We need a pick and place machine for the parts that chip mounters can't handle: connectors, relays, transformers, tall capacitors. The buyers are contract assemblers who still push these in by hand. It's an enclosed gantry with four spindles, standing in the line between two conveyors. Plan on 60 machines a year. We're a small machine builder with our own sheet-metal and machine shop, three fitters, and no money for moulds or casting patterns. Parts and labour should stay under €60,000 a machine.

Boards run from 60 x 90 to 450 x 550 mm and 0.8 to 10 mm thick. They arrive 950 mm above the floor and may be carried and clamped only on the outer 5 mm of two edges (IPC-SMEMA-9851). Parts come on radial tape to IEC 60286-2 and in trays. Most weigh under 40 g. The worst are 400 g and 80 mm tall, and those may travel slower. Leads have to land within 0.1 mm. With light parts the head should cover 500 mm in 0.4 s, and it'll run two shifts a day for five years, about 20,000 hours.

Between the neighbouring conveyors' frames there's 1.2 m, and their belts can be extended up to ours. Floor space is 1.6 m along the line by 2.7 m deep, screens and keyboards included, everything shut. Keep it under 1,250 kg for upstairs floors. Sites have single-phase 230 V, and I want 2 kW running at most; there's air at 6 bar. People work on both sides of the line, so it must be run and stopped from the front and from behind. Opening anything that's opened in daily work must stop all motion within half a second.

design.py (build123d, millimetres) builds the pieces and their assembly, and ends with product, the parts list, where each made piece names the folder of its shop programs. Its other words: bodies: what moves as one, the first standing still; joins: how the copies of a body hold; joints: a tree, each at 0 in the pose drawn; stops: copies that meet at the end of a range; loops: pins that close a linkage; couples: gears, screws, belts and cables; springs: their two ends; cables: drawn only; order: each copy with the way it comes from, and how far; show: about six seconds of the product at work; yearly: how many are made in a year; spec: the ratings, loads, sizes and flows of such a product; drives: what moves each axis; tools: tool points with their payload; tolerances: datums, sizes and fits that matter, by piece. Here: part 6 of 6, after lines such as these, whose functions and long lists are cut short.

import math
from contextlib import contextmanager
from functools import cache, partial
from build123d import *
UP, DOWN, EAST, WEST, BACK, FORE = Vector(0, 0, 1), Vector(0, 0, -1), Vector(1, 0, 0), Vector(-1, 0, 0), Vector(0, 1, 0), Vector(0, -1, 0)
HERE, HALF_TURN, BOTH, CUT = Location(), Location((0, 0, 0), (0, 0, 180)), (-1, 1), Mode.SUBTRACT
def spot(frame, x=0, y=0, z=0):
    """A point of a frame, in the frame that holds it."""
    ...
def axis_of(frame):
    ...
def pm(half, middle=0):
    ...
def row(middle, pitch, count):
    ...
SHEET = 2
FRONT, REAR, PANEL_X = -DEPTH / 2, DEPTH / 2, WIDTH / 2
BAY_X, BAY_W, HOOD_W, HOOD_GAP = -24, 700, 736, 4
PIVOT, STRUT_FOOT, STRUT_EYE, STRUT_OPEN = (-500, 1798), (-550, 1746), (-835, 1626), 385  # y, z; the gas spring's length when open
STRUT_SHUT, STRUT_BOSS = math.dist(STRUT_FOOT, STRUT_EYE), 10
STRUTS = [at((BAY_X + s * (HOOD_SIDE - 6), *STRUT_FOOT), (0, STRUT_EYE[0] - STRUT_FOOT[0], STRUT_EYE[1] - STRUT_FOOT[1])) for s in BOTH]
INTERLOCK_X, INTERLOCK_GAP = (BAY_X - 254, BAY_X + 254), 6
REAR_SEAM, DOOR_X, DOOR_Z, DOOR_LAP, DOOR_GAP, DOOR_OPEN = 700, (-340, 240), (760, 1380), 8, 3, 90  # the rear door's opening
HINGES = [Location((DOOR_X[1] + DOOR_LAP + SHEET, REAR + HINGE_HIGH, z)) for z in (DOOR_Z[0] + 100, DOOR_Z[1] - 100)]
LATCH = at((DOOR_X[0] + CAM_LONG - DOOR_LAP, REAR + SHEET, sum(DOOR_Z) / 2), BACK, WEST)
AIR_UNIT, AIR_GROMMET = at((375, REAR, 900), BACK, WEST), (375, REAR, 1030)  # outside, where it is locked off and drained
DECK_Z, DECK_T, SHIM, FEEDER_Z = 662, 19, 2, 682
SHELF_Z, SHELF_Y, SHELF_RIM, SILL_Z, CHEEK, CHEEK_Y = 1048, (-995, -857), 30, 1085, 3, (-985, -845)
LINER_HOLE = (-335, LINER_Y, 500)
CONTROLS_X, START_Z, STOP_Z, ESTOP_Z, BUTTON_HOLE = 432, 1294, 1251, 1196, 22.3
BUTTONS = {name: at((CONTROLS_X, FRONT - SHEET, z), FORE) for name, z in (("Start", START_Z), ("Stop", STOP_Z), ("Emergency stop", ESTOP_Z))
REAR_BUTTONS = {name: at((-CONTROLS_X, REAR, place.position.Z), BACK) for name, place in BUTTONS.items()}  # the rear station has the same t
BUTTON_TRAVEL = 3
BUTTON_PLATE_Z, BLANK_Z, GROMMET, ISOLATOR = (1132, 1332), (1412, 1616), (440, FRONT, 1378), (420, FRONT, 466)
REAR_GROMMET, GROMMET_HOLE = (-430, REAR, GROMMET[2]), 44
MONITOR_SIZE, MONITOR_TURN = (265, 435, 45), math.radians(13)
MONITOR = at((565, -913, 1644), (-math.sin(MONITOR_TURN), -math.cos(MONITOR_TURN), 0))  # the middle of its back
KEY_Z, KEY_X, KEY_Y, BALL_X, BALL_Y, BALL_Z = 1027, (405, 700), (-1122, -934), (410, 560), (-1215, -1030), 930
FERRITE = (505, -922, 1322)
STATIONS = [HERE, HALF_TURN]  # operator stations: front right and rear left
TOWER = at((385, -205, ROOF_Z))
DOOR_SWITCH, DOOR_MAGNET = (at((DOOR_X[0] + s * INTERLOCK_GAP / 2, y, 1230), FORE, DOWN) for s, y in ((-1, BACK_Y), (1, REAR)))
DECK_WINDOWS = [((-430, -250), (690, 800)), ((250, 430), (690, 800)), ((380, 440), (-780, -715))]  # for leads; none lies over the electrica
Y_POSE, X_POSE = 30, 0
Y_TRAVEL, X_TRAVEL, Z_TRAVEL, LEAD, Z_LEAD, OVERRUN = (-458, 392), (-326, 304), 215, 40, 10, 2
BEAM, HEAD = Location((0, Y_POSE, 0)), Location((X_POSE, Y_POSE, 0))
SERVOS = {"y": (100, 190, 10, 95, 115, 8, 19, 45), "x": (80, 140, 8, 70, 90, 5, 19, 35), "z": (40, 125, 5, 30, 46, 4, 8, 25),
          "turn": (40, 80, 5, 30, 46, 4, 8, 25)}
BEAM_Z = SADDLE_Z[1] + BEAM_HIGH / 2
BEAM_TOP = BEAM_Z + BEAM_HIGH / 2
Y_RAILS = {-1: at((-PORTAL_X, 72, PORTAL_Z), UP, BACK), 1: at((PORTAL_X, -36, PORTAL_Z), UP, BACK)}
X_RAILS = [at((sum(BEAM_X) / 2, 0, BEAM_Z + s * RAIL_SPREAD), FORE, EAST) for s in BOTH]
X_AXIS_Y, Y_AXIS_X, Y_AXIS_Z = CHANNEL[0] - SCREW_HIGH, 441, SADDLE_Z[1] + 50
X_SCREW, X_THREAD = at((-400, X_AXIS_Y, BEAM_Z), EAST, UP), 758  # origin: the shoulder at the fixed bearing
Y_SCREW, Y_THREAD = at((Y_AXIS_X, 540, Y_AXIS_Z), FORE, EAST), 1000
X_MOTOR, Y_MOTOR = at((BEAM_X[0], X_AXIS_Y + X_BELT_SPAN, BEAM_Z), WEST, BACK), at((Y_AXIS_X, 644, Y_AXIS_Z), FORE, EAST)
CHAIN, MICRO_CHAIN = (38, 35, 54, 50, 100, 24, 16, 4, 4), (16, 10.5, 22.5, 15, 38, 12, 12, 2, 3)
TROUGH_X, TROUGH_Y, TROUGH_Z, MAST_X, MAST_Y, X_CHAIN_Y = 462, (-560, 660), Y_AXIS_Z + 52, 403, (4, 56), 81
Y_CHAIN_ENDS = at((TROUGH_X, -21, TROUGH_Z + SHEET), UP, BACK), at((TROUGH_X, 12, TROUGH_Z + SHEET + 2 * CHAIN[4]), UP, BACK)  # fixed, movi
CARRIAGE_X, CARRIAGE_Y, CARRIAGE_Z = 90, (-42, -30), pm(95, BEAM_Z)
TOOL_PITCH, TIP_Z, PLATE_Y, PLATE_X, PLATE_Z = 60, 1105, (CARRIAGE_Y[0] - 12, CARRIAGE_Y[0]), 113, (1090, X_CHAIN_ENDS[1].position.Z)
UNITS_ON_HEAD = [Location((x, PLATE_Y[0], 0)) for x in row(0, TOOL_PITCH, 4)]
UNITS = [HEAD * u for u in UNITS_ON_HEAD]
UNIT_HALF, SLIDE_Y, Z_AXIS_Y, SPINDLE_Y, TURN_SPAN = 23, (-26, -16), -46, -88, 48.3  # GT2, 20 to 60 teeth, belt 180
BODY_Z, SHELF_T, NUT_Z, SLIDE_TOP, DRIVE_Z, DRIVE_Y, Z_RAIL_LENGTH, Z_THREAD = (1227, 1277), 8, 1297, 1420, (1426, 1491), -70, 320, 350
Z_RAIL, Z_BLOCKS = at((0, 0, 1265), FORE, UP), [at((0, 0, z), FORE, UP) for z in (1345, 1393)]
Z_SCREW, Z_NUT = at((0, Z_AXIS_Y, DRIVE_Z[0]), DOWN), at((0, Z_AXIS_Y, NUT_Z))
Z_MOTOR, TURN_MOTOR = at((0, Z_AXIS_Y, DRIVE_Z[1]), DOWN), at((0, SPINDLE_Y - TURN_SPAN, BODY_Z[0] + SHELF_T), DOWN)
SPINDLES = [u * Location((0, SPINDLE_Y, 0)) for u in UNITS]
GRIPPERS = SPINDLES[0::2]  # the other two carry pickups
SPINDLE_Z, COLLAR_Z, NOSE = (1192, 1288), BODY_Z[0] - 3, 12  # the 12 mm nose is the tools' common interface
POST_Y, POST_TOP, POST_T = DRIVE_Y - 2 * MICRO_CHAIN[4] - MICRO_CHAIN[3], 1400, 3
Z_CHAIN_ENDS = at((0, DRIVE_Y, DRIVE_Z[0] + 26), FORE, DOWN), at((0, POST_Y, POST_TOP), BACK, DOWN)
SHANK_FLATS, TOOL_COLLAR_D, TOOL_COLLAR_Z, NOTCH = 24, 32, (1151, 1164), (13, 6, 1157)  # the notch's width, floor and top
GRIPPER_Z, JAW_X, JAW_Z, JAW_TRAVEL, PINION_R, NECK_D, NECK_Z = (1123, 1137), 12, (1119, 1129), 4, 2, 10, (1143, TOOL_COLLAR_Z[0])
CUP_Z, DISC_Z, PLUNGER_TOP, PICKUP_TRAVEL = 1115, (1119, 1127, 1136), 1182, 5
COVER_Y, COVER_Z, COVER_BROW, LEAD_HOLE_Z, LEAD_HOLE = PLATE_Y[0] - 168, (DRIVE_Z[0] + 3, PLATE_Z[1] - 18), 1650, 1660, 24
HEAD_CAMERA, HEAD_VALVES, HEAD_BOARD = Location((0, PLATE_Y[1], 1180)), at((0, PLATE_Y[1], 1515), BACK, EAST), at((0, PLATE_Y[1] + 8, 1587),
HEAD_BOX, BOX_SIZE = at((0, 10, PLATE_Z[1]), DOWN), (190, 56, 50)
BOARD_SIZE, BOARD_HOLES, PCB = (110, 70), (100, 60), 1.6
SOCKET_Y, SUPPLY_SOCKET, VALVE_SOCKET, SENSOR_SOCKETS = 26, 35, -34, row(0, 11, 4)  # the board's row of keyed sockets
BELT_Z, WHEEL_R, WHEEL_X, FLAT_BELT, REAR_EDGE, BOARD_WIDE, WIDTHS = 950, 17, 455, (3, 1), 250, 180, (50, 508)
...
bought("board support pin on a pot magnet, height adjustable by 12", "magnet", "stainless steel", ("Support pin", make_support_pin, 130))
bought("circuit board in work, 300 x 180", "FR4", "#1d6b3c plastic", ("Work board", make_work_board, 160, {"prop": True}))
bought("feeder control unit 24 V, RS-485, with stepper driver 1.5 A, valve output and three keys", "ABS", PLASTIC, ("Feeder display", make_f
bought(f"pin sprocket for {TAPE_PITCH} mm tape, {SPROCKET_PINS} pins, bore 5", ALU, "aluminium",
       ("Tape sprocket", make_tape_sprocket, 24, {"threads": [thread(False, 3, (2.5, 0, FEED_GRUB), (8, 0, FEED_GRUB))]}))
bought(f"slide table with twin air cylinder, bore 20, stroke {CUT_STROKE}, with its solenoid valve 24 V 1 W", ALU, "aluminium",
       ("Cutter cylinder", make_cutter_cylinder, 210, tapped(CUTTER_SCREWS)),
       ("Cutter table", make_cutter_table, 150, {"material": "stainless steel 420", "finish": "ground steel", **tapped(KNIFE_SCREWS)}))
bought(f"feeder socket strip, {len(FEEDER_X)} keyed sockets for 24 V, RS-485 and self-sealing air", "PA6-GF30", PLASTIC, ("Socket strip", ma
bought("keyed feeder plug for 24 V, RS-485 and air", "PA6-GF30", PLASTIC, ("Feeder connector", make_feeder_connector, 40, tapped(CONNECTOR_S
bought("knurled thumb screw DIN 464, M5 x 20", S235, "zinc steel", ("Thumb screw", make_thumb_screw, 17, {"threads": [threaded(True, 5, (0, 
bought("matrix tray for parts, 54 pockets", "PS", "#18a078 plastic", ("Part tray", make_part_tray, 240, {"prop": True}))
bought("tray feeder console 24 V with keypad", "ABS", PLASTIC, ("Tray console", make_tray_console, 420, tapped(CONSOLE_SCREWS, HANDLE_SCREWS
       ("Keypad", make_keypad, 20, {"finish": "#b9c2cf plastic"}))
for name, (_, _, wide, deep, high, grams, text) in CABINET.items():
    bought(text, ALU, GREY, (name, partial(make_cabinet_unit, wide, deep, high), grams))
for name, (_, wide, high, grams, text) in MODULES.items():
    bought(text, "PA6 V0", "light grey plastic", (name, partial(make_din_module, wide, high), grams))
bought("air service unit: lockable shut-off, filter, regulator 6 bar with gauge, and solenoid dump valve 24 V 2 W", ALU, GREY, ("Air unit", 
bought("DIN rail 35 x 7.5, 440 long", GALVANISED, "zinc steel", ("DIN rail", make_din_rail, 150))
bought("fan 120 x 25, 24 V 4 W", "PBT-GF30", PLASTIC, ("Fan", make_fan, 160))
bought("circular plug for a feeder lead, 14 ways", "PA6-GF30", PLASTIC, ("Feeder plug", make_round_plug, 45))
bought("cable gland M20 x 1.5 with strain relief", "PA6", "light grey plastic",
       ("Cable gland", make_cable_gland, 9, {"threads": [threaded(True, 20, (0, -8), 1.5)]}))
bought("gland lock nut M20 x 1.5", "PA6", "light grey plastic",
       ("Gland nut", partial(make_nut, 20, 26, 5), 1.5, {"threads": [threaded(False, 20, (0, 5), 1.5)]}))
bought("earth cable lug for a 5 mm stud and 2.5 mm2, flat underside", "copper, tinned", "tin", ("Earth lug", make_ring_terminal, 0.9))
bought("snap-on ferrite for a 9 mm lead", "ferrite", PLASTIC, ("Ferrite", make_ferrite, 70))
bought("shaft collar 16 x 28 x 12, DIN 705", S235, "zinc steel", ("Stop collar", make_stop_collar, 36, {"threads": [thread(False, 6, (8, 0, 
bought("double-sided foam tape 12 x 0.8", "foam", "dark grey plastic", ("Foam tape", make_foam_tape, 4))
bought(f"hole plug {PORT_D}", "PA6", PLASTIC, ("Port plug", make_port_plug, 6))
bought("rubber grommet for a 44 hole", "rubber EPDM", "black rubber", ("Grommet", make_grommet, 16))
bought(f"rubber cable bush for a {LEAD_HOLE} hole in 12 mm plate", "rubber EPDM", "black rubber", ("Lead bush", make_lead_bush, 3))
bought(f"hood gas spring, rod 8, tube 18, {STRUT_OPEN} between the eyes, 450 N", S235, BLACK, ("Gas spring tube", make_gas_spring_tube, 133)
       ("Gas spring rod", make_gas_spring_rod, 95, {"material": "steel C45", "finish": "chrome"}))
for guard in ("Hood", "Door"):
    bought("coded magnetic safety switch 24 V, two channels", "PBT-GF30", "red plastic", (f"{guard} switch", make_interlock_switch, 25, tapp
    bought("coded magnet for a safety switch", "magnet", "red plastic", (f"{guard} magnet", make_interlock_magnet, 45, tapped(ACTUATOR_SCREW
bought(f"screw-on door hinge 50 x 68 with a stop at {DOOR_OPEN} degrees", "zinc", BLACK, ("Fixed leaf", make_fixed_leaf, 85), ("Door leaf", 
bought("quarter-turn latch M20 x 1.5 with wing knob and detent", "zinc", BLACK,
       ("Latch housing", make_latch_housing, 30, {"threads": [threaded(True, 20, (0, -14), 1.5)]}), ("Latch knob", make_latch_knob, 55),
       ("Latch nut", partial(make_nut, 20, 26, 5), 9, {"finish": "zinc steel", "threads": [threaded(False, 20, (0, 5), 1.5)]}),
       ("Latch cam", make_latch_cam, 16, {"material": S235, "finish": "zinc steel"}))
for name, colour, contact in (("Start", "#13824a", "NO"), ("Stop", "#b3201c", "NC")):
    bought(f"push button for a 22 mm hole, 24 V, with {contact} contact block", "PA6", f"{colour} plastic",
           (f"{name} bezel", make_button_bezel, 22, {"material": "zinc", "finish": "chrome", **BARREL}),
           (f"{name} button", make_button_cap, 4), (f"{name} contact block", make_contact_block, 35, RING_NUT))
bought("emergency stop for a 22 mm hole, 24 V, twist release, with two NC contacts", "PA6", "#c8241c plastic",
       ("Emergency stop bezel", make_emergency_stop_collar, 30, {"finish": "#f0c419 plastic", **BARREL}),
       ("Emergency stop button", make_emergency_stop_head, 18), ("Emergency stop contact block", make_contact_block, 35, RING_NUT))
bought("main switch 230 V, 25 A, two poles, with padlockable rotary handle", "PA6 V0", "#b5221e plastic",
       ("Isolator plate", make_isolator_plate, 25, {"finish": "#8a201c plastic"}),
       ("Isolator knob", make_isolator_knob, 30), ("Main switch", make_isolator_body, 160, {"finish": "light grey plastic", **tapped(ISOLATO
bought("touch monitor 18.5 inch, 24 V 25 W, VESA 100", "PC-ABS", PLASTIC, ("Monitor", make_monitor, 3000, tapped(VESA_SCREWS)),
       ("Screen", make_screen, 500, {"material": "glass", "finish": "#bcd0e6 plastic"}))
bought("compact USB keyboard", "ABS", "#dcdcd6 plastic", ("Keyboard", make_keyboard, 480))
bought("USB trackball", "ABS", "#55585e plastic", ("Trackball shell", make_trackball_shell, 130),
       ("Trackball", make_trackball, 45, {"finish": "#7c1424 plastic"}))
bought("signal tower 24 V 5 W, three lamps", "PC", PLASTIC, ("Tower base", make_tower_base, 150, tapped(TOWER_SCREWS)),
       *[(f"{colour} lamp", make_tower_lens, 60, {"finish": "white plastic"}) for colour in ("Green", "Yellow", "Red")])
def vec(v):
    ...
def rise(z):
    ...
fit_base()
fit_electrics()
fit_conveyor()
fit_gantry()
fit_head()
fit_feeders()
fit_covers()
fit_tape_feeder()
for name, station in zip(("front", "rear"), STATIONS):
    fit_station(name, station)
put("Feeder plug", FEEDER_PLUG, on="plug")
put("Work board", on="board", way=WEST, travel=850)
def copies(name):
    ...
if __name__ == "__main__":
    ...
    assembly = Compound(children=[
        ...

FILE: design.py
        *copies("Feeder motor shaft"),  # Feeder motor shaft
        *copies("Button screw M3x10"),  # Button screw M3x10
        *copies("Tape guide"),  # Tape guide
        *copies("Tape sprocket"),  # Tape sprocket
        *copies("Set screw M3x5"),  # Set screw M3x5
        *copies("Anvil"),  # Anvil
        *copies("Cap screw M4x40"),  # Cap screw M4x40
        *copies("Cutter cylinder"),  # Cutter cylinder
        *copies("Cutter table"),  # Cutter table
        *copies("Lead knife"),  # Lead knife
        *copies("Feeder connector"),  # Feeder connector
        *copies("Feeder display"),  # Feeder display
        *copies("Thumb screw"),  # Thumb screw
        *copies("Monitor arm"),  # Monitor arm
        *copies("Monitor"),  # Monitor
        *copies("Screen"),  # Screen
        *copies("Keyboard arm"),  # Keyboard arm
        *copies("Keyboard tray"),  # Keyboard tray
        *copies("Trackball tray"),  # Trackball tray
        *copies("Button screw M4x8"),  # Button screw M4x8
        *copies("Keyboard"),  # Keyboard
        *copies("Trackball shell"),  # Trackball shell
        *copies("Trackball"),  # Trackball
        *copies("Ferrite"),  # Ferrite
        *copies("Feeder plug"),  # Feeder plug
        *copies("Work board"),  # Work board
    ])

# ---------------------------------------------------------------- motion

JOINTS, COUPLES, DRIVES, STOPS, LOOPS, SPRINGS, TOOLS = [], [], [], [], [], [], []


def joint(name, kind, on, moves, point, axis, span=None, **words):
    JOINTS.append({"name": name, "type": kind, "on": on, "moves": moves, "at": vec(point), "axis": vec(axis),
                   **({"range": list(span)} if span else {}), **words})


def rotor(body, on, place, way=1):
    joint(body, "hinge", on, body, place.position, axis_of(place) * way)


def drive(name, by, rated, peak, speed, **words):
    DRIVES.append({"joint": name, "by": list(by), "rated": rated, "peak": peak, "speed": speed, **words})


def couple(follows, leader, between, **words):
    COUPLES.append({"follows": follows, "drive": leader, "between": list(between), **words})


def pair(name, n):
    return f"{name} motor-{n}", f"{name} motor shaft-{n}"


joint("y", "slide", "frame", "beam", Y_RAILS[1].position, BACK, [y - Y_POSE for y in Y_TRAVEL])
rotor("y screw", "frame", Y_SCREW)
couple("y screw", "y", ("Y ball screw-1", "Y ball nut-1"), ratio=360 / LEAD, unit=True)
drive("y", pair("Y", 1), 670, 2000, 2000)
joint("x", "slide", "beam", "head", (BEAM * X_RAILS[0]).position, EAST, [x - X_POSE for x in X_TRAVEL])
rotor("x screw", "beam", BEAM * X_SCREW)
rotor("x motor", "beam", BEAM * X_MOTOR, -1)
couple("x screw", "x", ("X ball screw-1", "X ball nut-1"), ratio=-360 / LEAD, unit=True)
couple("x motor", "x screw", ("X pulley-2", "X pulley-1"), belt="X belt-1")
drive("x", pair("X", 1), 330, 1000, 2000)
for n, (unit, place) in enumerate(zip(UNITS, SPINDLES), 1):
    k, tip = (n + 1) // 2, vec(spot(place, z=TIP_Z))
    joint(f"z{n}", "slide", "head", f"slide {n}", (unit * Z_RAIL).position, UP, (-Z_TRAVEL, 0))
    rotor(f"z screw {n}", "head", unit * Z_SCREW)
    couple(f"z screw {n}", f"z{n}", (f"Z ball screw-{n}", f"Z ball nut-{n}"), ratio=360 / Z_LEAD, unit=True)
    drive(f"z{n}", pair("Z", n), 160, 500, 500, brake=True)
    joint(f"turn{n}", "hinge", f"slide {n}", f"spindle {n}", spot(place, z=BODY_Z[0]), UP, pm(180))
    rotor(f"rotation motor {n}", f"slide {n}", unit * TURN_MOTOR, -1)
    couple(f"rotation motor {n}", f"turn{n}", (f"Small pulley-{n + 2}", f"Spindle pulley-{n}"), belt=f"Spindle belt-{n}")
    drive(f"turn{n}", pair("Rotation", n), 0.45, 1.3, 1800)
    if place in GRIPPERS:
        for hand, way in (("a", WEST), ("b", EAST)):
            joint(f"jaw {n}{hand}", "slide", f"spindle {n}", f"jaw {n}{hand}", spot(place, z=JAW_Z[1]), way, (0, JAW_TRAVEL))
        rotor(f"pinion {n}", f"spindle {n}", place * rise(JAW_Z[1]))
        couple(f"pinion {n}", f"jaw {n}a", (f"Gripper pinion-{k}", f"Gripper jaw-{2 * k - 1}"), ratio=math.degrees(1 / PINION_R), unit=True)
        couple(f"jaw {n}b", f"pinion {n}", (f"Gripper jaw-{2 * k}", f"Gripper pinion-{k}"), ratio=math.radians(PINION_R), unit=True)
        drive(f"jaw {n}a", (f"Gripper body-{k}", f"Gripper jaw-{2 * k - 1}"), 70, 84, 50)  # both pistons: 35 N at each finger
        # Plain fingers carry parts to 50 g at 2 g; heavier and taller ones move at 0.2 g, or get fingers shaped to them
        TOOLS.append({"on": f"Gripper body-{k}", "at": tip, "payload_kg": 0.45})
    else:
        joint(f"plunger {n}", "slide", f"spindle {n}", f"plunger {n}", spot(place, z=TOOL_COLLAR_Z[0]), UP, (0, PICKUP_TRAVEL))
        SPRINGS.append({"copy": f"Pickup spring-{k}", "from": [f"spindle {n}", vec(spot(place, z=TOOL_COLLAR_Z[0]))],
                        "to": [f"plunger {n}", vec(spot(place, z=DISC_Z[2]))]})
        TOOLS.append({"on": f"Suction cup-{k}", "at": tip, "payload_kg": 0.45})  # 22 N at -0.7 bar: the gantry moves gently with the heaviest parts

joint("width", "slide", "frame", "front rail", (-SHAFT_X, EDGES[-1], SHAFT_Z), FORE, [w - BOARD_WIDE for w in WIDTHS])
rotor("left width screw", "frame", WIDTH_SCREWS_AT[0])
rotor("right width screw", "frame", WIDTH_SCREWS_AT[1])
couple("right width screw", "width", ("Lead screw-2", "Lead nut-2"), ratio=360 / 3, unit=True)
couple("left width screw", "right width screw", ("Small pulley-1", "Small pulley-2"), belt="Width belt-1")
drive("width", pair("Conveyor", 3), 300, 500, 20)
for n, (s, name, on) in enumerate(((1, "rear", "frame"), (-1, "front", "front rail")), 1):
    rotor(f"{name} belt pulley", on, WHEELS[s][0], -s)
    rotor(f"{name} idler", on, WHEELS[s][1], -s)
    couple(f"{name} idler", f"{name} belt pulley", (f"Belt idler-{n}", f"Belt pulley-{n}"), belt=f"Conveyor belt-{n}")
    drive(f"{name} belt pulley", pair("Conveyor", n), 0.6, 0.9, 680)
    joint(f"{name} clamp", "slide", on, f"{name} clamp", (SIDES[s] * CLAMP_AT).position, UP, (0, LIFT))
    drive(f"{name} clamp", (f"Twin-rod cylinder-{n}", f"Twin-rod plate-{n}"), 200, 240, 100)
joint("board stop", "slide", "frame", "board stop", (SIDES[1] * STOP_AT).position, UP, (0, STOP_STROKE))
drive("board stop", ("Stop cylinder-1", "Stop plate-1"), 200, 240, 100)
joint("table", "slide", "frame", "table", TABLE.position, UP, (0, TABLE_LIFT))
drive("table", ("Table cylinder-1", "Table cylinder plate-1"), 430, 480, 100)
joint("board", "slide", "frame", "board", (sum(WORK_X) / 2, REAR_EDGE, BELT_Z), WEST, (0, 850),
      loose=True)  # the belts carry it, and the clamps lift it to the lips
# A spring of its own returns each button, and the emergency stops latch until they are twisted
for name, place in {**BUTTONS, **{f"Rear {name.lower()}": place for name, place in REAR_BUTTONS.items()}}.items():
    joint(f"{name.lower()} button", "slide", "frame", f"{name.lower()} button", place.position, -axis_of(place), (0, BUTTON_TRAVEL), holds_by="hand")
joint("main switch", "hinge", "frame", "main switch", ISOLATOR, BACK, (0, 90),
      holds_by=["Isolator knob-1", "Isolator plate-1"])  # the detent is in the switch behind
joint("plug", "ball", "frame", "plug", FEEDER_PLUG.position, UP, pm(10), slack=True)
rotor("sprocket", "frame", FEED_MOTOR)

drive("sprocket", pair("Feeder", 1), 0.25, 0.35, 360)
joint("cutter", "slide", "frame", "cutter", (TAPE_MIDDLE, sum(CUTTER_Y) / 2, CUT_Z), FORE, (0, CUT_STROKE))
drive("cutter", ("Cutter cylinder-1", "Cutter table-1"), 310, 370, 100)  # two steel leads of 0.6 shear at 200 N
joint("rear door", "hinge", "frame", "rear door", HINGES[0].position, DOWN, (0, DOOR_OPEN), after={"door latch": 90}, holds_by="hand")
STOPS.append({"joint": "rear door", "at": DOOR_OPEN, "between": ["Door leaf-1", "Fixed leaf-1"]})
joint("door latch", "hinge", "rear door", "door latch", LATCH.position, BACK, (0, 90), holds_by=["Latch knob-1", "Latch housing-1"])
joint("tray", "slide", "frame", "tray", (SHUTTLE_X, sum(TRAY_Y) / 2, BED_Z[0]), BACK, (0, TRAY_TRAVEL))
drive("tray", ("Shuttle cylinder-1", "Shuttle carriage-1"), 100, 120, 300)


def strut_angle(length):
    """The angle at the hood's pivot between the gas spring's eyes."""
    a, b = math.dist(PIVOT, STRUT_FOOT), math.dist(PIVOT, STRUT_EYE)
    return math.degrees(math.acos((a * a + b * b - length ** 2) / (2 * a * b)))


HOOD_OPEN = round(strut_angle(STRUT_OPEN) - strut_angle(STRUT_SHUT), 1)
# The gas springs hold the hood open; its weight keeps it shut on two bumpers
joint("hood", "hinge", "frame", "hood", (BAY_X, *PIVOT), WEST, (0, HOOD_OPEN), holds_by=["Gas spring rod-1", "Gas spring tube-1"])
STOPS.append({"joint": "hood", "at": HOOD_OPEN, "between": ["Gas spring rod-1", "Gas spring tube-1"]})
for name, place in zip(("left gas spring", "right gas spring"), STRUTS):
    joint(name, "hinge", "frame", name, place.position, WEST)
    joint(f"{name} rod", "slide", name, f"{name} rod", place.position, axis_of(place), (0, round(STRUT_OPEN - STRUT_SHUT, 1)))
    LOOPS.append({"between": [f"{name} rod", "hood"], "at": vec(spot(place, z=STRUT_SHUT)), "axis": vec(WEST)})


# ---------------------------------------------------------------- wiring and hoses
# Rails: 230 V 16 A from the mains lead, by main switch, breaker and filter, to the computer and the power supply, and by two poles of both
#     contactors to the four servo drives.
#        24 V motor rail, 10 A, from the terminal block by the other two poles of both contactors to the stepper driver and the feeders' socket strip.
#        24 V control rail, by the terminal block's 4 A ways, to safety relay, interface boards, remote terminal, fans, cameras and monitors.
#        Air at 6 bar from the air unit, by its dump valve, to the conveyor's and the bay's valves and the socket strip; the head's is taken ahead of
#     the dump valve, so that a stop drops no part.
#        Earth from the mains lead, by the terminal block, to the studs of tray, housing, frames, panels, roof, hood and door, to the deck, and
#     through the chains to beam and head.
# Y motor and encoder: Y servo drive, two leads (2.5 mm2, 28 A peak). X motor and encoder: X servo drive, two leads through the Y chain (1.5 mm2, 15 A peak).
# Z motors, brakes and encoders: Z servo drive; rotation motors and encoders: rotation servo drive; from each drive a motor and an encoder trunk through
#     both chains to the head's junction box, then one lead a motor (0.5 mm2, 3 A peak).
# Belt and width steppers: three channels of the stepper driver, one lead each (0.75 mm2, 2.8 A).
# Tape feeder's stepper and cutter valve: its own control unit, by its plug in the socket strip. The tray feeder's console plugs in there too.
# Head valves and their pressure switches: the head's interface board. Conveyor valves, board sensors and home switch: the base's interface board.
# The ten position switches of clamps, stop, table and shuttle, the bay's valves and the tower's lamps: the remote terminal.
# Computer: a bus lead to each of the five drives; RS-485 to both boards, the remote terminal and the socket strip; cameras and monitors.
# Both emergency stops, both hood switches and the door switch: in series in the safety relay's two channels. Its instant contacts order a quick stop
#     of all drives (0.1 s from 2 m/s); 0.3 s later it drops both contactors, the drives' safe torque off inputs, the Z brakes and the dump valve.
#     Start and stop buttons, front and rear: its reset and the computer.
# Fans: the terminal block.
CABLES, LEAD_BLACK, LEAD_GREY, MOTOR_LEAD, EARTH_LEAD, HOSE = [], "black rubber", "grey rubber", "#e8701a rubber", "#8fbf2a plastic", "#d8d8e4 plastic"


def lead(d, finish, *route, on="frame", frame=HERE, bend=0):
    """A lead along straight runs with rounded corners. A body's name in the route puts the points after it on that body."""
    corners, through = [], []
    for item in route:
        if isinstance(item, str):
            on = item
        else:
            corners.append((on, spot(frame, *item)))
    runs = [b - a for (_, a), (_, b) in zip(corners, corners[1:])]
    for k, (body, p) in enumerate(corners):
        a, b = runs[max(k - 1, 0)], runs[min(k, len(runs) - 1)]
        back = min((bend or 5 * d) * math.tan(math.radians(a.get_angle(b)) / 2), a.length * (0.5 if k > 1 else 0.95),
                   b.length * (0.5 if k < len(runs) - 1 else 0.95))
        for point, way in [(p - a.normalized() * back, a), (p + b.normalized() * back, b)]:
            if not through or math.dist(point, through[-1][1]) > 1:
                through.append([body, vec(point), vec(way.normalized())])
    CABLES.append({"d": d, "finish": finish, "through": through})


def plug(name, k=0):
    """One of the three plugs on a unit of the electrical tray, or the front or rear terminals of a module on the DIN rail."""
    if name in CABINET:
        x, y, _, deep, high, *_ = CABINET[name]
        return Vector(x, y + k * deep / 3.4, TRAY_FLOOR + high + 10)
    return spot(DIN_RAIL, MODULES[name][0], 32 * k, 0.6 * MODULES[name][2])


def over(point, z):
    return Vector(point.X, point.Y, z)


def rising(name, k, z, dx=0):
    start = plug(name, k) + EAST * dx
    return start, over(start, z)


def bundle(corners, across, up):
    """The corners of one lead in a bundle that starts upward: it keeps its place beside the bundle's middle round every bend."""
    points, offset = [Vector(c) for c in corners], FORE * across + WEST * up
    ways = [(b - a).normalized() for a, b in zip(points, points[1:])]
    found = [points[0] + offset]
    for point, a, b in zip(points[1:], ways, ways[1:]):
        mitre = offset.dot(b) / (1 + a.dot(b))
        found.append(point + offset - a * mitre)
        offset -= (a + b) * mitre
    return found + [points[-1] + offset]


def lane(k, y, to, side=-1):
    """From y along the k-th lane on the deck, down through a rear window and under the cross rail to a plug."""
    x, window, z = side * (258 + 7 * k), sum(DECK_WINDOWS[0][1]) / 2, 470 + 4 * k
    return *([(x, y, DECK_Z + 12)] if y else []), (x, window, DECK_Z + 12), (x, window, z), (x, 540, z), over(to, z), to


def wire_tray():
    first, second = plug("Contactor", -1), plug("Contactor", -1) + WEST * 50
    out, servos = BACK * 64, ("Rotation servo drive", "Z servo drive", "X servo drive", "Y servo drive")
    for d, z, a, b in [(9, 360, plug("Breaker", 1), plug("Mains filter", 1)), (9, 380, plug("Mains filter", 0), first),
                       (7, 400, plug("Mains filter", -1), plug("Computer", -1)),
                       (7, 340, plug("Mains filter", -1) + EAST * 6, plug("Power supply", -1)),
                       (8, 330, first + out, second + out), (9, 455, second, plug("Rotation servo drive", -1)),
                       *[(9, 452, plug(a, -1) + WEST * 5, plug(b, -1) + EAST * 5) for a, b in zip(servos, servos[1:])],
                       (8, 365, plug("Power supply", 0), plug("Terminal block", 1) + EAST * 60),
                       (6, 395, plug("Terminal block", 1) + EAST * 40, first + EAST * 14), (6, 345, first + out + EAST * 14, second + out + EAST * 14),
                       (6, 385, second + EAST * 14, plug("Stepper drive", -1)),  # the motor rail
                       (5, 350, plug("Safety relay", -1), second + WEST * 14), (5, 365, plug("Safety relay", -1) + EAST * 6, first + WEST * 14),
                       *[(4, 436 + 4 * k, plug("Safety relay", 1) + EAST * (4 * k - 8), plug(name, 0) + FORE * 12)
                         for k, name in enumerate((*servos, "Stepper drive"))],
                       *[(6, 462 + 6 * k, plug("Computer", 1) + BACK * (8 * k - 16), plug(name, 0)) for k, name in enumerate((*servos, "Stepper drive"))],
                       (5, 375, plug("Computer", 0) + FORE * 15, plug("Terminal block", -1) + WEST * 55),
                       (5, 390, plug("Computer", -1) + BACK * 15, plug("Remote terminal", 1) + WEST * 6),
                       (5, 345, plug("Terminal block", -1) + EAST * 45, plug("Remote terminal", 1) + EAST * 6),
                       (5, 350, plug("Terminal block", -1) + EAST * 60, plug("Safety relay", -1) + WEST * 6),
                       (6, 300, plug("Terminal block", -1) + EAST * 30, spot(BASE_BOARD, SUPPLY_SOCKET, SOCKET_Y, PCB))]:
        lead(d, LEAD_BLACK, a, over(a, z), over(b, z), b)
    mains, switch = GLAND.position, Vector(ISOLATOR) + BACK * 52
    lead(11, LEAD_BLACK, (mains.X, 800, 6), over(mains, 6), over(mains, 466), (365, -700, 466), switch + (-12, 60, 0), switch + WEST * 12)
    lead(11, LEAD_BLACK, switch + (10, 0, 18), switch + (10, 60, 18), (385, -690, 484), (385, -500, 484), *rising("Breaker", -1, 484, 12)[::-1])
    lead(4, EARTH_LEAD, spot(GLAND, z=24), spot(GLAND, -20, 0, 185), *rising("Terminal block", -1, TRAY_FLOOR + 185, 10)[::-1])
    for s in BOTH:
        lead(4, LEAD_BLACK, (s * 455, -113, 300), (s * 455, -20, 300), *rising("Terminal block", -1, 300, 12 * s - 30)[::-1])


def lug(place):
    """From a ring terminal's sleeve, away from the sheet."""
    return spot(place, LUG[1] - 3, 0, LUG[2] / 2), spot(place, LUG[1] - 3, 0, 32)


def wire_earth():
    start = {name: lug(place * rise(t)) for name, (place, t) in EARTH_STUDS.items()}
    for k, (route, z) in enumerate([(start["Electrical tray"], 290), ((*lug(DECK_EARTH), (-256, 745, 694), (-256, 745, 548)), 548),
                                    ((*start["Left frame"], (-400, 720, 770), (-400, 720, 542), (-380, 540, 542)), 542),
                                    ((*start["Right frame"], (400, 720, 770), (400, 720, 548), (380, 540, 548)), 548),
                                    ((*start["Rear cover"], (290, 785, 1100), (290, 785, 554)), 554), (start["Rear panel"], EARTH_STUDS["Rear panel"][0].position.Z),
                                    ((*start["Left lower panel"], (-420, 250, 430)), 430), ((*start["Right lower panel"], (420, 250, 430)), 430),
                                    ((*start["Bay liner"], (200, -560, 424)), 424), ((*start["Isolator housing"], (400, -690, 416), (350, -520, 416)), 416),
                                    ((*start["Roof"], (398, -450, 1750), (398, -722, 1750), (398, -722, 546), (330, -560, 546)), 546)]):
        lead(4, EARTH_LEAD, *route, *rising("Terminal block", 1, z, -70 + 7 * k)[::-1])
    lead(4, EARTH_LEAD, *start["Hood"], (280, -545, 1725), "frame", (290, -440, 1725), *start["Roof"][::-1], on="hood")
    lead(4, EARTH_LEAD, *start["Rear door"], (190, 800, 1060), "frame", (270, 800, 1060), *start["Rear cover"][::-1], on="rear door")
    lead(4, EARTH_LEAD, *lug(HEAD_EARTH), spot(HEAD_BOX, 80, 10, 85), spot(HEAD_BOX, 80, 10, BOX_SIZE[2]), on="head", frame=HEAD)


def wire_gantry():
    y, underside = Y_MOTOR.position.Y, Y_AXIS_Z - SERVOS["y"][0] / 2
    for d, finish, k, dy, z in ((11, MOTOR_LEAD, 1, 85, 520), (7, LEAD_BLACK, 0, 130, 535)):
        lead(d, finish, *rising("Y servo drive", k, z, 5), (380, y + dy, z), (415, y + dy, z + 100), (415, y + dy, underside))
    half, riser, bend = CHAIN[3] / 2, (340, 745), CHAIN[4] + 15
    low, high = (end.position.Z + half for end in Y_CHAIN_ENDS)
    beam, head, behind, y_loop, x_loop = BEAM_TOP + half, PLATE_Z[1] - half, Y_POSE + 115, -332, -283
    middle = [(*riser, DECK_Z), (*riser, low), (TROUGH_X, riser[1], low), (TROUGH_X, y_loop, low), (TROUGH_X, y_loop, high), (TROUGH_X, behind, high),
              (330, behind, high), (330, behind, beam), (190, behind, beam), (90, Y_POSE + X_CHAIN_Y, beam), (x_loop, Y_POSE + X_CHAIN_Y, beam),
              (x_loop, Y_POSE + X_CHAIN_Y, head), (X_POSE + 75, Y_POSE + X_CHAIN_Y, head), spot(HEAD * HEAD_BOX, 75, -BOX_SIZE[1] / 2, half)]
    motor_top, x_motor = BEAM_Z + SERVOS["x"][0] / 2, spot(BEAM * X_MOTOR, z=-70)
    to_x_motor = [[(330, behind + 15, z), (-150, behind + 15, z), (-250, x_motor.Y, motor_top + 50), (x_motor.X + dx, x_motor.Y, motor_top + 50),
                   (x_motor.X + dx, x_motor.Y, motor_top)] for dx, z in ((0, BEAM_TOP - 10), (40, BEAM_TOP - 22))]
    to_beam = lug(BEAM * BEAM_EARTH)[::-1]
    # Diameter, finish, place in the chains, source, and the end of those that stay on the beam
    for k, (d, finish, across, up, source, end) in enumerate([
            (13, LEAD_BLACK, -12, -10.5, plug("Z servo drive", 1), None), (11, LEAD_BLACK, 1, -10.5, plug("Rotation servo drive", 1), None),
            (9, LEAD_BLACK, 12.5, -10.5, plug("X servo drive", 1), to_x_motor[0]), (8, LEAD_BLACK, -14.5, 1.5, plug("Z servo drive", 0) + BACK * 12, None),
            (8, LEAD_BLACK, -6, 1.5, plug("Rotation servo drive", 0) + BACK * 12, None), (7, LEAD_BLACK, 2, 1.5, plug("Terminal block", 1) + EAST * 25, None),
            (6, LEAD_BLACK, 9, 1.5, plug("Computer", 0), None), (6, LEAD_BLACK, 15.5, 1.5, plug("X servo drive", 0) + BACK * 12, to_x_motor[1]),
            (4, EARTH_LEAD, 5, 12, plug("Terminal block", 1) + EAST * 10, None), (4, EARTH_LEAD, 12, 12, plug("Terminal block", 1) + EAST * 17, to_beam),
            (8, HOSE, -6, 12, None, None)]):
        p, z, grommet = bundle(middle, across, up), 500 + 4 * k, Vector(AIR_GROMMET) + (-5, 0, 5)
        start = [source, over(source, z), over(p[0], z)] if source else [spot(AIR_UNIT, 18, 20, 42), spot(AIR_UNIT, 18, 70, 42), grommet + BACK * 42,
                                                                         grommet + FORE * 40, over(p[0], grommet.Z)]
        lead(d, finish, *start, *p[1:4], "beam", *p[4:6], *([p[6], *end] if end else [*p[6:11], "head", *p[11:]]), bend=bend)


def wire_head():
    wire, front, z = partial(lead, on="head", frame=HEAD), HEAD_BOX.position.Y - BOX_SIZE[1] / 2, LEAD_HOLE_Z
    rising_y, falling_y = (end.position.Y + s * MICRO_CHAIN[3] / 2 for end, s in zip(Z_CHAIN_ENDS, (-1, 1)))
    for n, unit in enumerate(UNITS_ON_HEAD, 1):
        (x, y, _), port = unit.position, spot(HEAD_VALVES, row(0, 26, 4)[n - 1], 10, 48)
        inward = -math.copysign(1, x)
        wire(6, MOTOR_LEAD, (x + 3 * inward, front, z - 4), (x + 3 * inward, y + Z_AXIS_Y, z - 4), (x + 3 * inward, y + Z_AXIS_Y, DRIVE_Z[1] + SERVOS["z"][1]))
        lead_start = [(x + 4 * inward, front, z + 4)]
        hose_start = [port, port + BACK * 22, (port.X, port.Y + 22, z - 26), (x - 5 * inward, front - 8, z - 26), (x - 5 * inward, front - 8, z + 3)]
        for d, finish, start, aside_, way, turn_z, down, end in (
                (5, MOTOR_LEAD, lead_start, 26, -4, POST_TOP, TURN_MOTOR.position.Y, TURN_MOTOR.position.Z + SERVOS["turn"][1]),
                (4, HOSE, hose_start, -20, 4, POST_TOP + 10, SPINDLE_Y, SPINDLE_Z[1] + 32)):
            (u, _, top), v, w = start[-1], x + aside_ * inward, x + way * inward
            wire(d, finish, *start, (u, y - 15, top), (v, y + rising_y, top), (v, y + rising_y, turn_z), (w, y + rising_y, turn_z), (w, y + rising_y, 1603),
                 f"slide {n}", (w, y + falling_y, 1603), (w, y + falling_y, end + 32), (x, y + down, end + 22), (x, y + down, end), bend=MICRO_CHAIN[4])
    camera, board, beside = spot(HEAD_CAMERA, -22, 29, 60), spot(HEAD_BOARD, SUPPLY_SOCKET, SOCKET_Y, PCB), -CARRIAGE_X - 14
    wire(6, LEAD_BLACK, spot(HEAD_BOX, -85, 10, BOX_SIZE[2]), spot(HEAD_BOX, -85, 10, 90), (beside, -35, 1520), (beside, -35, camera.Z), (-60, camera.Y, camera.Z), camera)
    wire(5, LEAD_BLACK, spot(HEAD_BOX, board.X, 5, BOX_SIZE[2]), (board.X, 5, board.Z), board)
    wire(5, LEAD_BLACK, spot(HEAD_BOARD, VALVE_SOCKET, SOCKET_Y, PCB), spot(HEAD_BOARD, VALVE_SOCKET, SOCKET_Y, 38), spot(HEAD_VALVES, -39, -22, 30))
    inlet = spot(HEAD_VALVES, -49, 0, 30)
    wire(6, HOSE, spot(HEAD_BOX, -70, -10, BOX_SIZE[2]), spot(HEAD_BOX, -70, -10, 105), inlet + (-36, 10, 40), inlet + WEST * 36, inlet)
    for x in SENSOR_SOCKETS:
        wire(3, LEAD_GREY, spot(HEAD_BOARD, x, SOCKET_Y, PCB), spot(HEAD_BOARD, x, SOCKET_Y, 22), spot(HEAD_VALVES, x, -22, 30))


def switch_input(k):
    return plug("Remote terminal", 0) + BACK * (4 * k - 8)


def wire_conveyor():
    def to_board(k):
        return spot(BASE_BOARD, [*SENSOR_SOCKETS, VALVE_SOCKET][k], SOCKET_Y, PCB)

    x, rear, front = -WHEEL_X + STEPPERS[23][0] / 2, spot(BELT_MOTORS[1], z=-40).Y, spot(BELT_MOTORS[-1], z=-40).Y
    lead(6, LEAD_GREY, (x, rear, WHEEL_Z), (-345, rear, WHEEL_Z), *lane(12, 450, plug("Stepper drive", 1) + WEST * 6))
    lead(6, LEAD_GREY, (x, front, WHEEL_Z), (-349, front, WHEEL_Z), (-349, front, 760), (-349, -190, 760), "frame",
         *lane(13, -190, plug("Stepper drive", 1)), on="front rail", bend=46)
    lead(6, LEAD_GREY, spot(WIDTH_MOTOR, -STEPPERS[23][0] / 2, 0, -40), (340, 381, WIDTH_Z), *lane(1, 450, plug("Stepper drive", 1) + EAST * 6, 1))
    for k, sensor in enumerate(SIDES[1] * p for p in SENSORS_ON_LIP):
        p = spot(sensor, 0, 5.5, 5)
        lead(3, LEAD_BLACK, p, p + BACK * 150, (0.6 * p.X, 470 + 6 * k, DECK_Z + 14), *lane(1 + k / 2, 520 + 6 * k, to_board(k)))
    lead(3, LEAD_BLACK, spot(HOME_SENSOR, -15.5, 0, 5), spot(HOME_SENSOR, -42, 0, 5), spot(HOME_SENSOR, -42, -20, 0), (-456, -306, 700), *lane(14, -260, to_board(3)))
    lead(5, LEAD_BLACK, spot(DECK_VALVES, 39, 22, 30), spot(DECK_VALVES, 39, 90, 30), *lane(3, 600, to_board(4)))
    grommet, solenoid = Vector(AIR_GROMMET), spot(AIR_UNIT, 44, 62, 26)
    lead(10, HOSE, (480, 1000, 5), (480, REAR + 26, 5), spot(AIR_UNIT, -105, 0, 26), spot(AIR_UNIT, -65, 0, 26))
    lead(8, HOSE, spot(AIR_UNIT, 60, 20, 42), spot(AIR_UNIT, 60, 124, 42), grommet + (6, 42, -6), grommet + (6, -55, -6), (381, 795, 700), (300, 670, 690),
         spot(DECK_VALVES, 13, 150, 30), spot(DECK_VALVES, 13, 22, 30))
    lead(4, LEAD_BLACK, solenoid, solenoid + UP * 58, grommet + (-6, 26, -8), grommet + (-6, -70, -8), (369, 780, 900),
         *lane(2, None, plug("Safety relay", 1) + EAST * 14, 1))
    stop = SIDES[1] * STOP_AT
    for k, side in enumerate((10, -10)):  # a hose to lift each cylinder, and one to lower it
        ports, high, x, up = [spot(DECK_VALVES, x, side, 48) for x in row(0, 26, 4)], 22 + 36 * k, -330 + 8 * k, 745 - 8 * k
        z, inlet = CYLINDER_Z + high, spot(stop, -29, -8, high + k * (STOP_HIGH - CYLINDER_HIGH))
        lead(4, HOSE, ports[0], over(ports[0], up), (x, 330, up), (x, 200, 690), (x, -110, 690), "front rail", (x, -110, 760), (x, 110, 760), (x, 110, z),
             (-100, 82, z), (-29, 82, z))
        lead(4, HOSE, ports[1], over(ports[1], up), (-20, 290, up), (-20, 90, 700 + 37 * k), spot(TABLE, -20, 24, 38 + 37 * k))
        lead(4, HOSE, ports[2], over(ports[2], up + 20), (-70 - 8 * k, 238, up + 20), (-70 - 8 * k, 238, z), (-29, 238, z))
        lead(4, HOSE, ports[3], over(ports[3], up + 35), (0, inlet.Y, up + 35), (70, inlet.Y, inlet.Z), inlet)
    z, x = CYLINDER_Z + 40, -314
    for k, (on, route, y) in enumerate([("front rail", [(-29, 82, z), (-100, 82, z), (x, 110, z), (x, 110, 760), (x, -110, 760), "frame"], -110),
                                        ("frame", [(-29, 238, z), (-70, 238, z), (-200, 290, 700)], 300),
                                        ("frame", [spot(stop, -29, -8, 40), spot(stop, -150, -8, 40), (-20, 290, 700), (-200, 300, 680)], 310),
                                        ("frame", [spot(TABLE, -40, 24, 50), spot(TABLE, -40, 80, 50)], 150)]):
        lead(3, LEAD_GREY, *route, *lane(8 - k / 2, y, switch_input(k)), on=on)
    lead(6, LEAD_BLACK, spot(DECK_CAMERA, 0, 29, 80), spot(DECK_CAMERA, 0, 29, 170), *lane(4, -400, plug("Computer", 0) + BACK * 15))

def wire_bay():
    ports, liner, socket = [spot(BAY_VALVES, x, 10, 48) for x in row(0, 26, 4)], Vector(LINER_HOLE), spot(BAY_VALVES, -13, -22, 30)
    lead(9, HOSE, ports[0], ports[0] + UP * 90, (-205, -1010, 830), (-205, -1085, 700), (-215, -990, 555), (-232, -840, 505), liner + (0, -70, 6),
         liner + (0, 120, 6), (-380, 540, 506), (-380, 745, 506), (-380, 745, 700), spot(DECK_VALVES, -39, 150, 30), spot(DECK_VALVES, -39, 22, 30), bend=110)
    lead(6, LEAD_BLACK, socket, socket + FORE * 40, (-205, -1000, 790), (-170, -1075, 570), (-182, -1020, 320), (-240, -860, 275), liner + (0, -90, -8),
         liner + (0, 140, -8), *rising("Remote terminal", -1, 492, -5)[::-1], bend=130)
    lead(4, LEAD_BLACK, (SHUTTLE_X, -455, BED_Z[0] - 26), (SHUTTLE_X, -455, 690), (-90, -455, 690), (-90, -640, 770), (-45, -800, 775), (-45, -945, 780),
         (-60, -1050, 700), (-75, -1050, 540), (-160, -940, 230), (-255, -830, 330), liner + (-9, -80, -2), liner + (-9, 150, -2), over(switch_input(4), 498),
         switch_input(4), bend=60)  # the shuttle's switches
    lead(8, "light grey rubber", spot(BAY_VALVES, -49, 0, 26), (-230, -790, 730), (-236, -945, 765), (-236, -1076, 680), "plug", FEEDER_PLUG.position, bend=120)
    for port, y, z in ((ports[3], -470, 705), (ports[3] + FORE * 20, -485, 697)):  # both ports of the shuttle lie at its rear end
        lead(4, HOSE, port, over(port, 760), (-60, y, z), (SHUTTLE_X, y, z), (SHUTTLE_X, y, BED_Z[0] - 26))
    z, rear = STRIP_TOP - 12, DATUM_Y[1]
    for d, k, to in ((6, 10, plug("Contactor", -1) + WEST * 42), (5, 11, plug("Computer", 0) + EAST * 6)):  # the motor rail, and the bus
        lead(d, LEAD_BLACK, (-258 - 7 * k, rear, z), (-258 - 7 * k, rear + 40, z), *lane(k, rear + 100, to))
    lead(6, HOSE, (-300, rear, z), (-300, rear + 40, z), (-250, -460, 690), (-250, 280, 690), spot(DECK_VALVES, -100, 0, 26), spot(DECK_VALVES, -49, 0, 26))
    lead(5, LEAD_GREY, spot(CONSOLE, 30, 65, 40), spot(CONSOLE, 30, 100, 40), (FEEDER_X[31], -740, z), (FEEDER_X[31], DATUM_Y[0] + 7, z))
    x, control, nose, plug_y = TAPE_IN[0] + 6, CUP_Y[1], CUTTER_Y[1], DATUM_Y[0] - 33.5  # in the tape feeder
    lead(5, LEAD_BLACK, (x, plug_y, z), (x, plug_y - 50, z), (x, control + 40, 765), (x, control, 765))
    lead(5, LEAD_GREY, (x + 7, FEED_MOTOR.position.Y - STEPPERS[17][0] / 2, 813), (x + 7, -460, 813), (x + 7, control + 40, 783), (x + 7, control, 783))
    lead(3, LEAD_BLACK, (x, nose, 865), (x, nose + 22, 865), (x, nose + 22, 792), (x, control + 40, 775), (x, control, 775))
    lead(4, HOSE, (x + 7, nose, 858), (x + 7, nose + 22, 858), (x + 7, nose + 22, 785), (x + 7, plug_y + 15, 765), (x + 7, plug_y + 15, STRIP_TOP))


def wire_controls():
    def to_safety(k, module="Safety relay"):
        """Down the right pillar and through the deck."""
        x, y, z = 392 + 9 * (k % 4), -765 + 14 * (k // 4), 510 + 6 * k
        return (x, y, 1000), (x, y, z), (340 + 8 * k, -560, z), *rising(module, -1, z, k - 4)[::-1]

    back = FRONT - SHEET + 50
    for k, z in enumerate((ESTOP_Z, STOP_Z, START_Z)):
        lead(5, LEAD_BLACK, (CONTROLS_X, back, z), (CONTROLS_X, back + 22, z), over(Vector(to_safety(k)[0]), z - 30), *to_safety(k))
    for k, x in enumerate(INTERLOCK_X, 4):
        lead(4, LEAD_GREY, (x, SHELF_Y[1] + SHEET + 13, 1066), (x, -815 + 3 * k, 1066), (350, -815 + 3 * k, 1066), *to_safety(k))
    lead(6, LEAD_BLACK, spot(TOWER, z=5), spot(TOWER, z=-40), (402, -440, 1760), (402, -751, 1760), (402, -751, 1500), *to_safety(6, "Remote terminal"))
    stop = REAR_BUTTONS["Emergency stop"]
    lead(5, LEAD_BLACK, spot(stop, z=-50), spot(stop, z=-80), (-380, 770, 1000), *lane(15, None, plug("Safety relay", 1) + WEST * 14))
    for name, x, k, dx in (("Start", -346, 5, 17), ("Stop", -355, 9, 12)):  # beside the rear door's opening
        place = REAR_BUTTONS[name]
        lead(5, LEAD_BLACK, spot(place, z=-50), spot(place, z=-80), (x, 770, 1000), (x, 770, 740), *lane(k, None, plug("Safety relay", -1) + EAST * dx))
    lead(4, LEAD_GREY, spot(DOOR_SWITCH, 18, -12, 6), spot(DOOR_SWITCH, 80, -12, 6), (-370, 780, 1000), *lane(16, None, plug("Safety relay", 1) + WEST * 19))
    for station, grommet, inside in zip(STATIONS, (GROMMET, REAR_GROMMET), ([(436, -735, GROMMET[2]), *to_safety(7, "Computer")],
                                                                          [(-430, 790, GROMMET[2]), (-395, 785, 1200), (-395, 785, 460),
                                                                           *rising("Computer", 1, 460, -6)[::-1]])):
        socket, out = spot(station * MONITOR, 30, -MONITOR_SIZE[1] / 2, 25), spot(station, y=-1)
        lead(9, LEAD_BLACK, socket, spot(station, 588, *FERRITE[1:]), spot(station, *FERRITE), spot(station, 436, *FERRITE[1:]),
             Vector(grommet) + out * 62, *inside)
        for x, route in ((506, [(560, sum(KEY_Y) / 2 + 82, KEY_Z + 12), (560, -900, KEY_Z + 12), (506, -842, KEY_Z + 12)]),
                         (511, [(485, BALL_Y[0] + 168, BALL_Z + 8), (485, -980, BALL_Z + 8), (511, -900, BALL_Z + 8), (511, -842, 980)])):
            # Up the pillar's side, to the monitor's hub
            lead(3, "light grey rubber", *route, (x, -842, 1480), spot(MONITOR, x - 490, -150, -40), spot(MONITOR, x - 490, -150, 0), frame=station)


wire_tray()
wire_earth()
wire_gantry()
wire_head()
wire_conveyor()
wire_bay()
wire_controls()


def visit(n, x, y):
    """The gantry's move that brings tool n over a point."""
    tool = SPINDLES[n - 1].position
    return {"x": round(x - tool.X), "y": round(y - tool.Y)}


def grip(n, value):
    return {f"jaw {n}a": value}


def all_of(pattern, value):
    return {pattern.format(n): value for n in range(1, 5)}


PICK_TAPE, PICK_TRAY, PLACE = CUT_Z + 8 - TIP_Z, TRAY_Z + 14 - TIP_Z, BELT_Z + 6 - TIP_Z
SHOW = [{"move": {**visit(1, TAPE_MIDDLE, FEED_MOTOR.position.Y + GROOVE_R), "turn1": 90, "tray": TRAY_TRAVEL, "sprocket": 3 * 360 / SPROCKET_PINS,
                  "board stop": STOP_STROKE, "table": 28, "rear belt pulley": 360, "front belt pulley": 360}, "seconds": 0.9},
        {"move": {"z1": PICK_TAPE}, "seconds": 0.45}, {"move": grip(1, JAW_TRAVEL), "seconds": 0.15}, {"move": {"cutter": CUT_STROKE}, "seconds": 0.1},
        {"move": {"z1": 0, "cutter": 0}, "seconds": 0.45},
        {"move": visit(3, sum(TRAY_X) / 2, sum(TRAY_Y) / 2 + TRAY_TRAVEL), "seconds": 0.4},
        {"move": {"z2": PICK_TRAY, "z3": PICK_TRAY, "z4": PICK_TRAY}, "seconds": 0.35}, {"move": grip(3, JAW_TRAVEL), "seconds": 0.15},
        {"move": all_of("z{}", 0), "seconds": 0.35},
        {"move": {**visit(2, *tuple(spot(DECK_CAMERA, y=29))[:2]), **all_of("turn{}", 90), "tray": 0}, "seconds": 0.6},
        {"move": {**visit(1, WORK_X[0] + 60, sum(EDGES.values()) / 2), **all_of("turn{}", 180)}, "seconds": 0.6},
        {"move": all_of("z{}", PLACE), "seconds": 0.4}, {"move": {**grip(1, 0), **grip(3, 0)}, "seconds": 0.15}, {"move": all_of("z{}", 0), "seconds": 0.4},
        {"move": {"x": 0, "y": 0, **all_of("turn{}", 0), "board stop": 0, "table": 0}, "seconds": 0.7}]

product = {
    "name": "SMT odd-form pick and place machine, gantry robot with four spindles",
    "yearly": 60,
    "pieces": PIECES, "bodies": BODIES, "joins": JOINS, "joints": JOINTS, "stops": STOPS, "loops": LOOPS, "couples": COUPLES, "springs": SPRINGS,
    "drives": DRIVES, "tools": TOOLS, "cables": CABLES, "order": STEPS[0], "show": SHOW,
    # The dowel holes are reamed through both pieces once these are lined up and screwed; each piece's own route has them at size
    "tolerances": {"together": [["Deck", "Left portal"], ["Deck", "Right portal"], ["Beam", "Left saddle"], ["Beam", "Right saddle"],
                                ["Y pedestal", "Y motor plate"], ["Right portal", "Y tail housing"], ["Carriage plate", "Head plate"]]},
    "spec": {"grams": 1100000, "volts": 230, "watts": 2000},
}
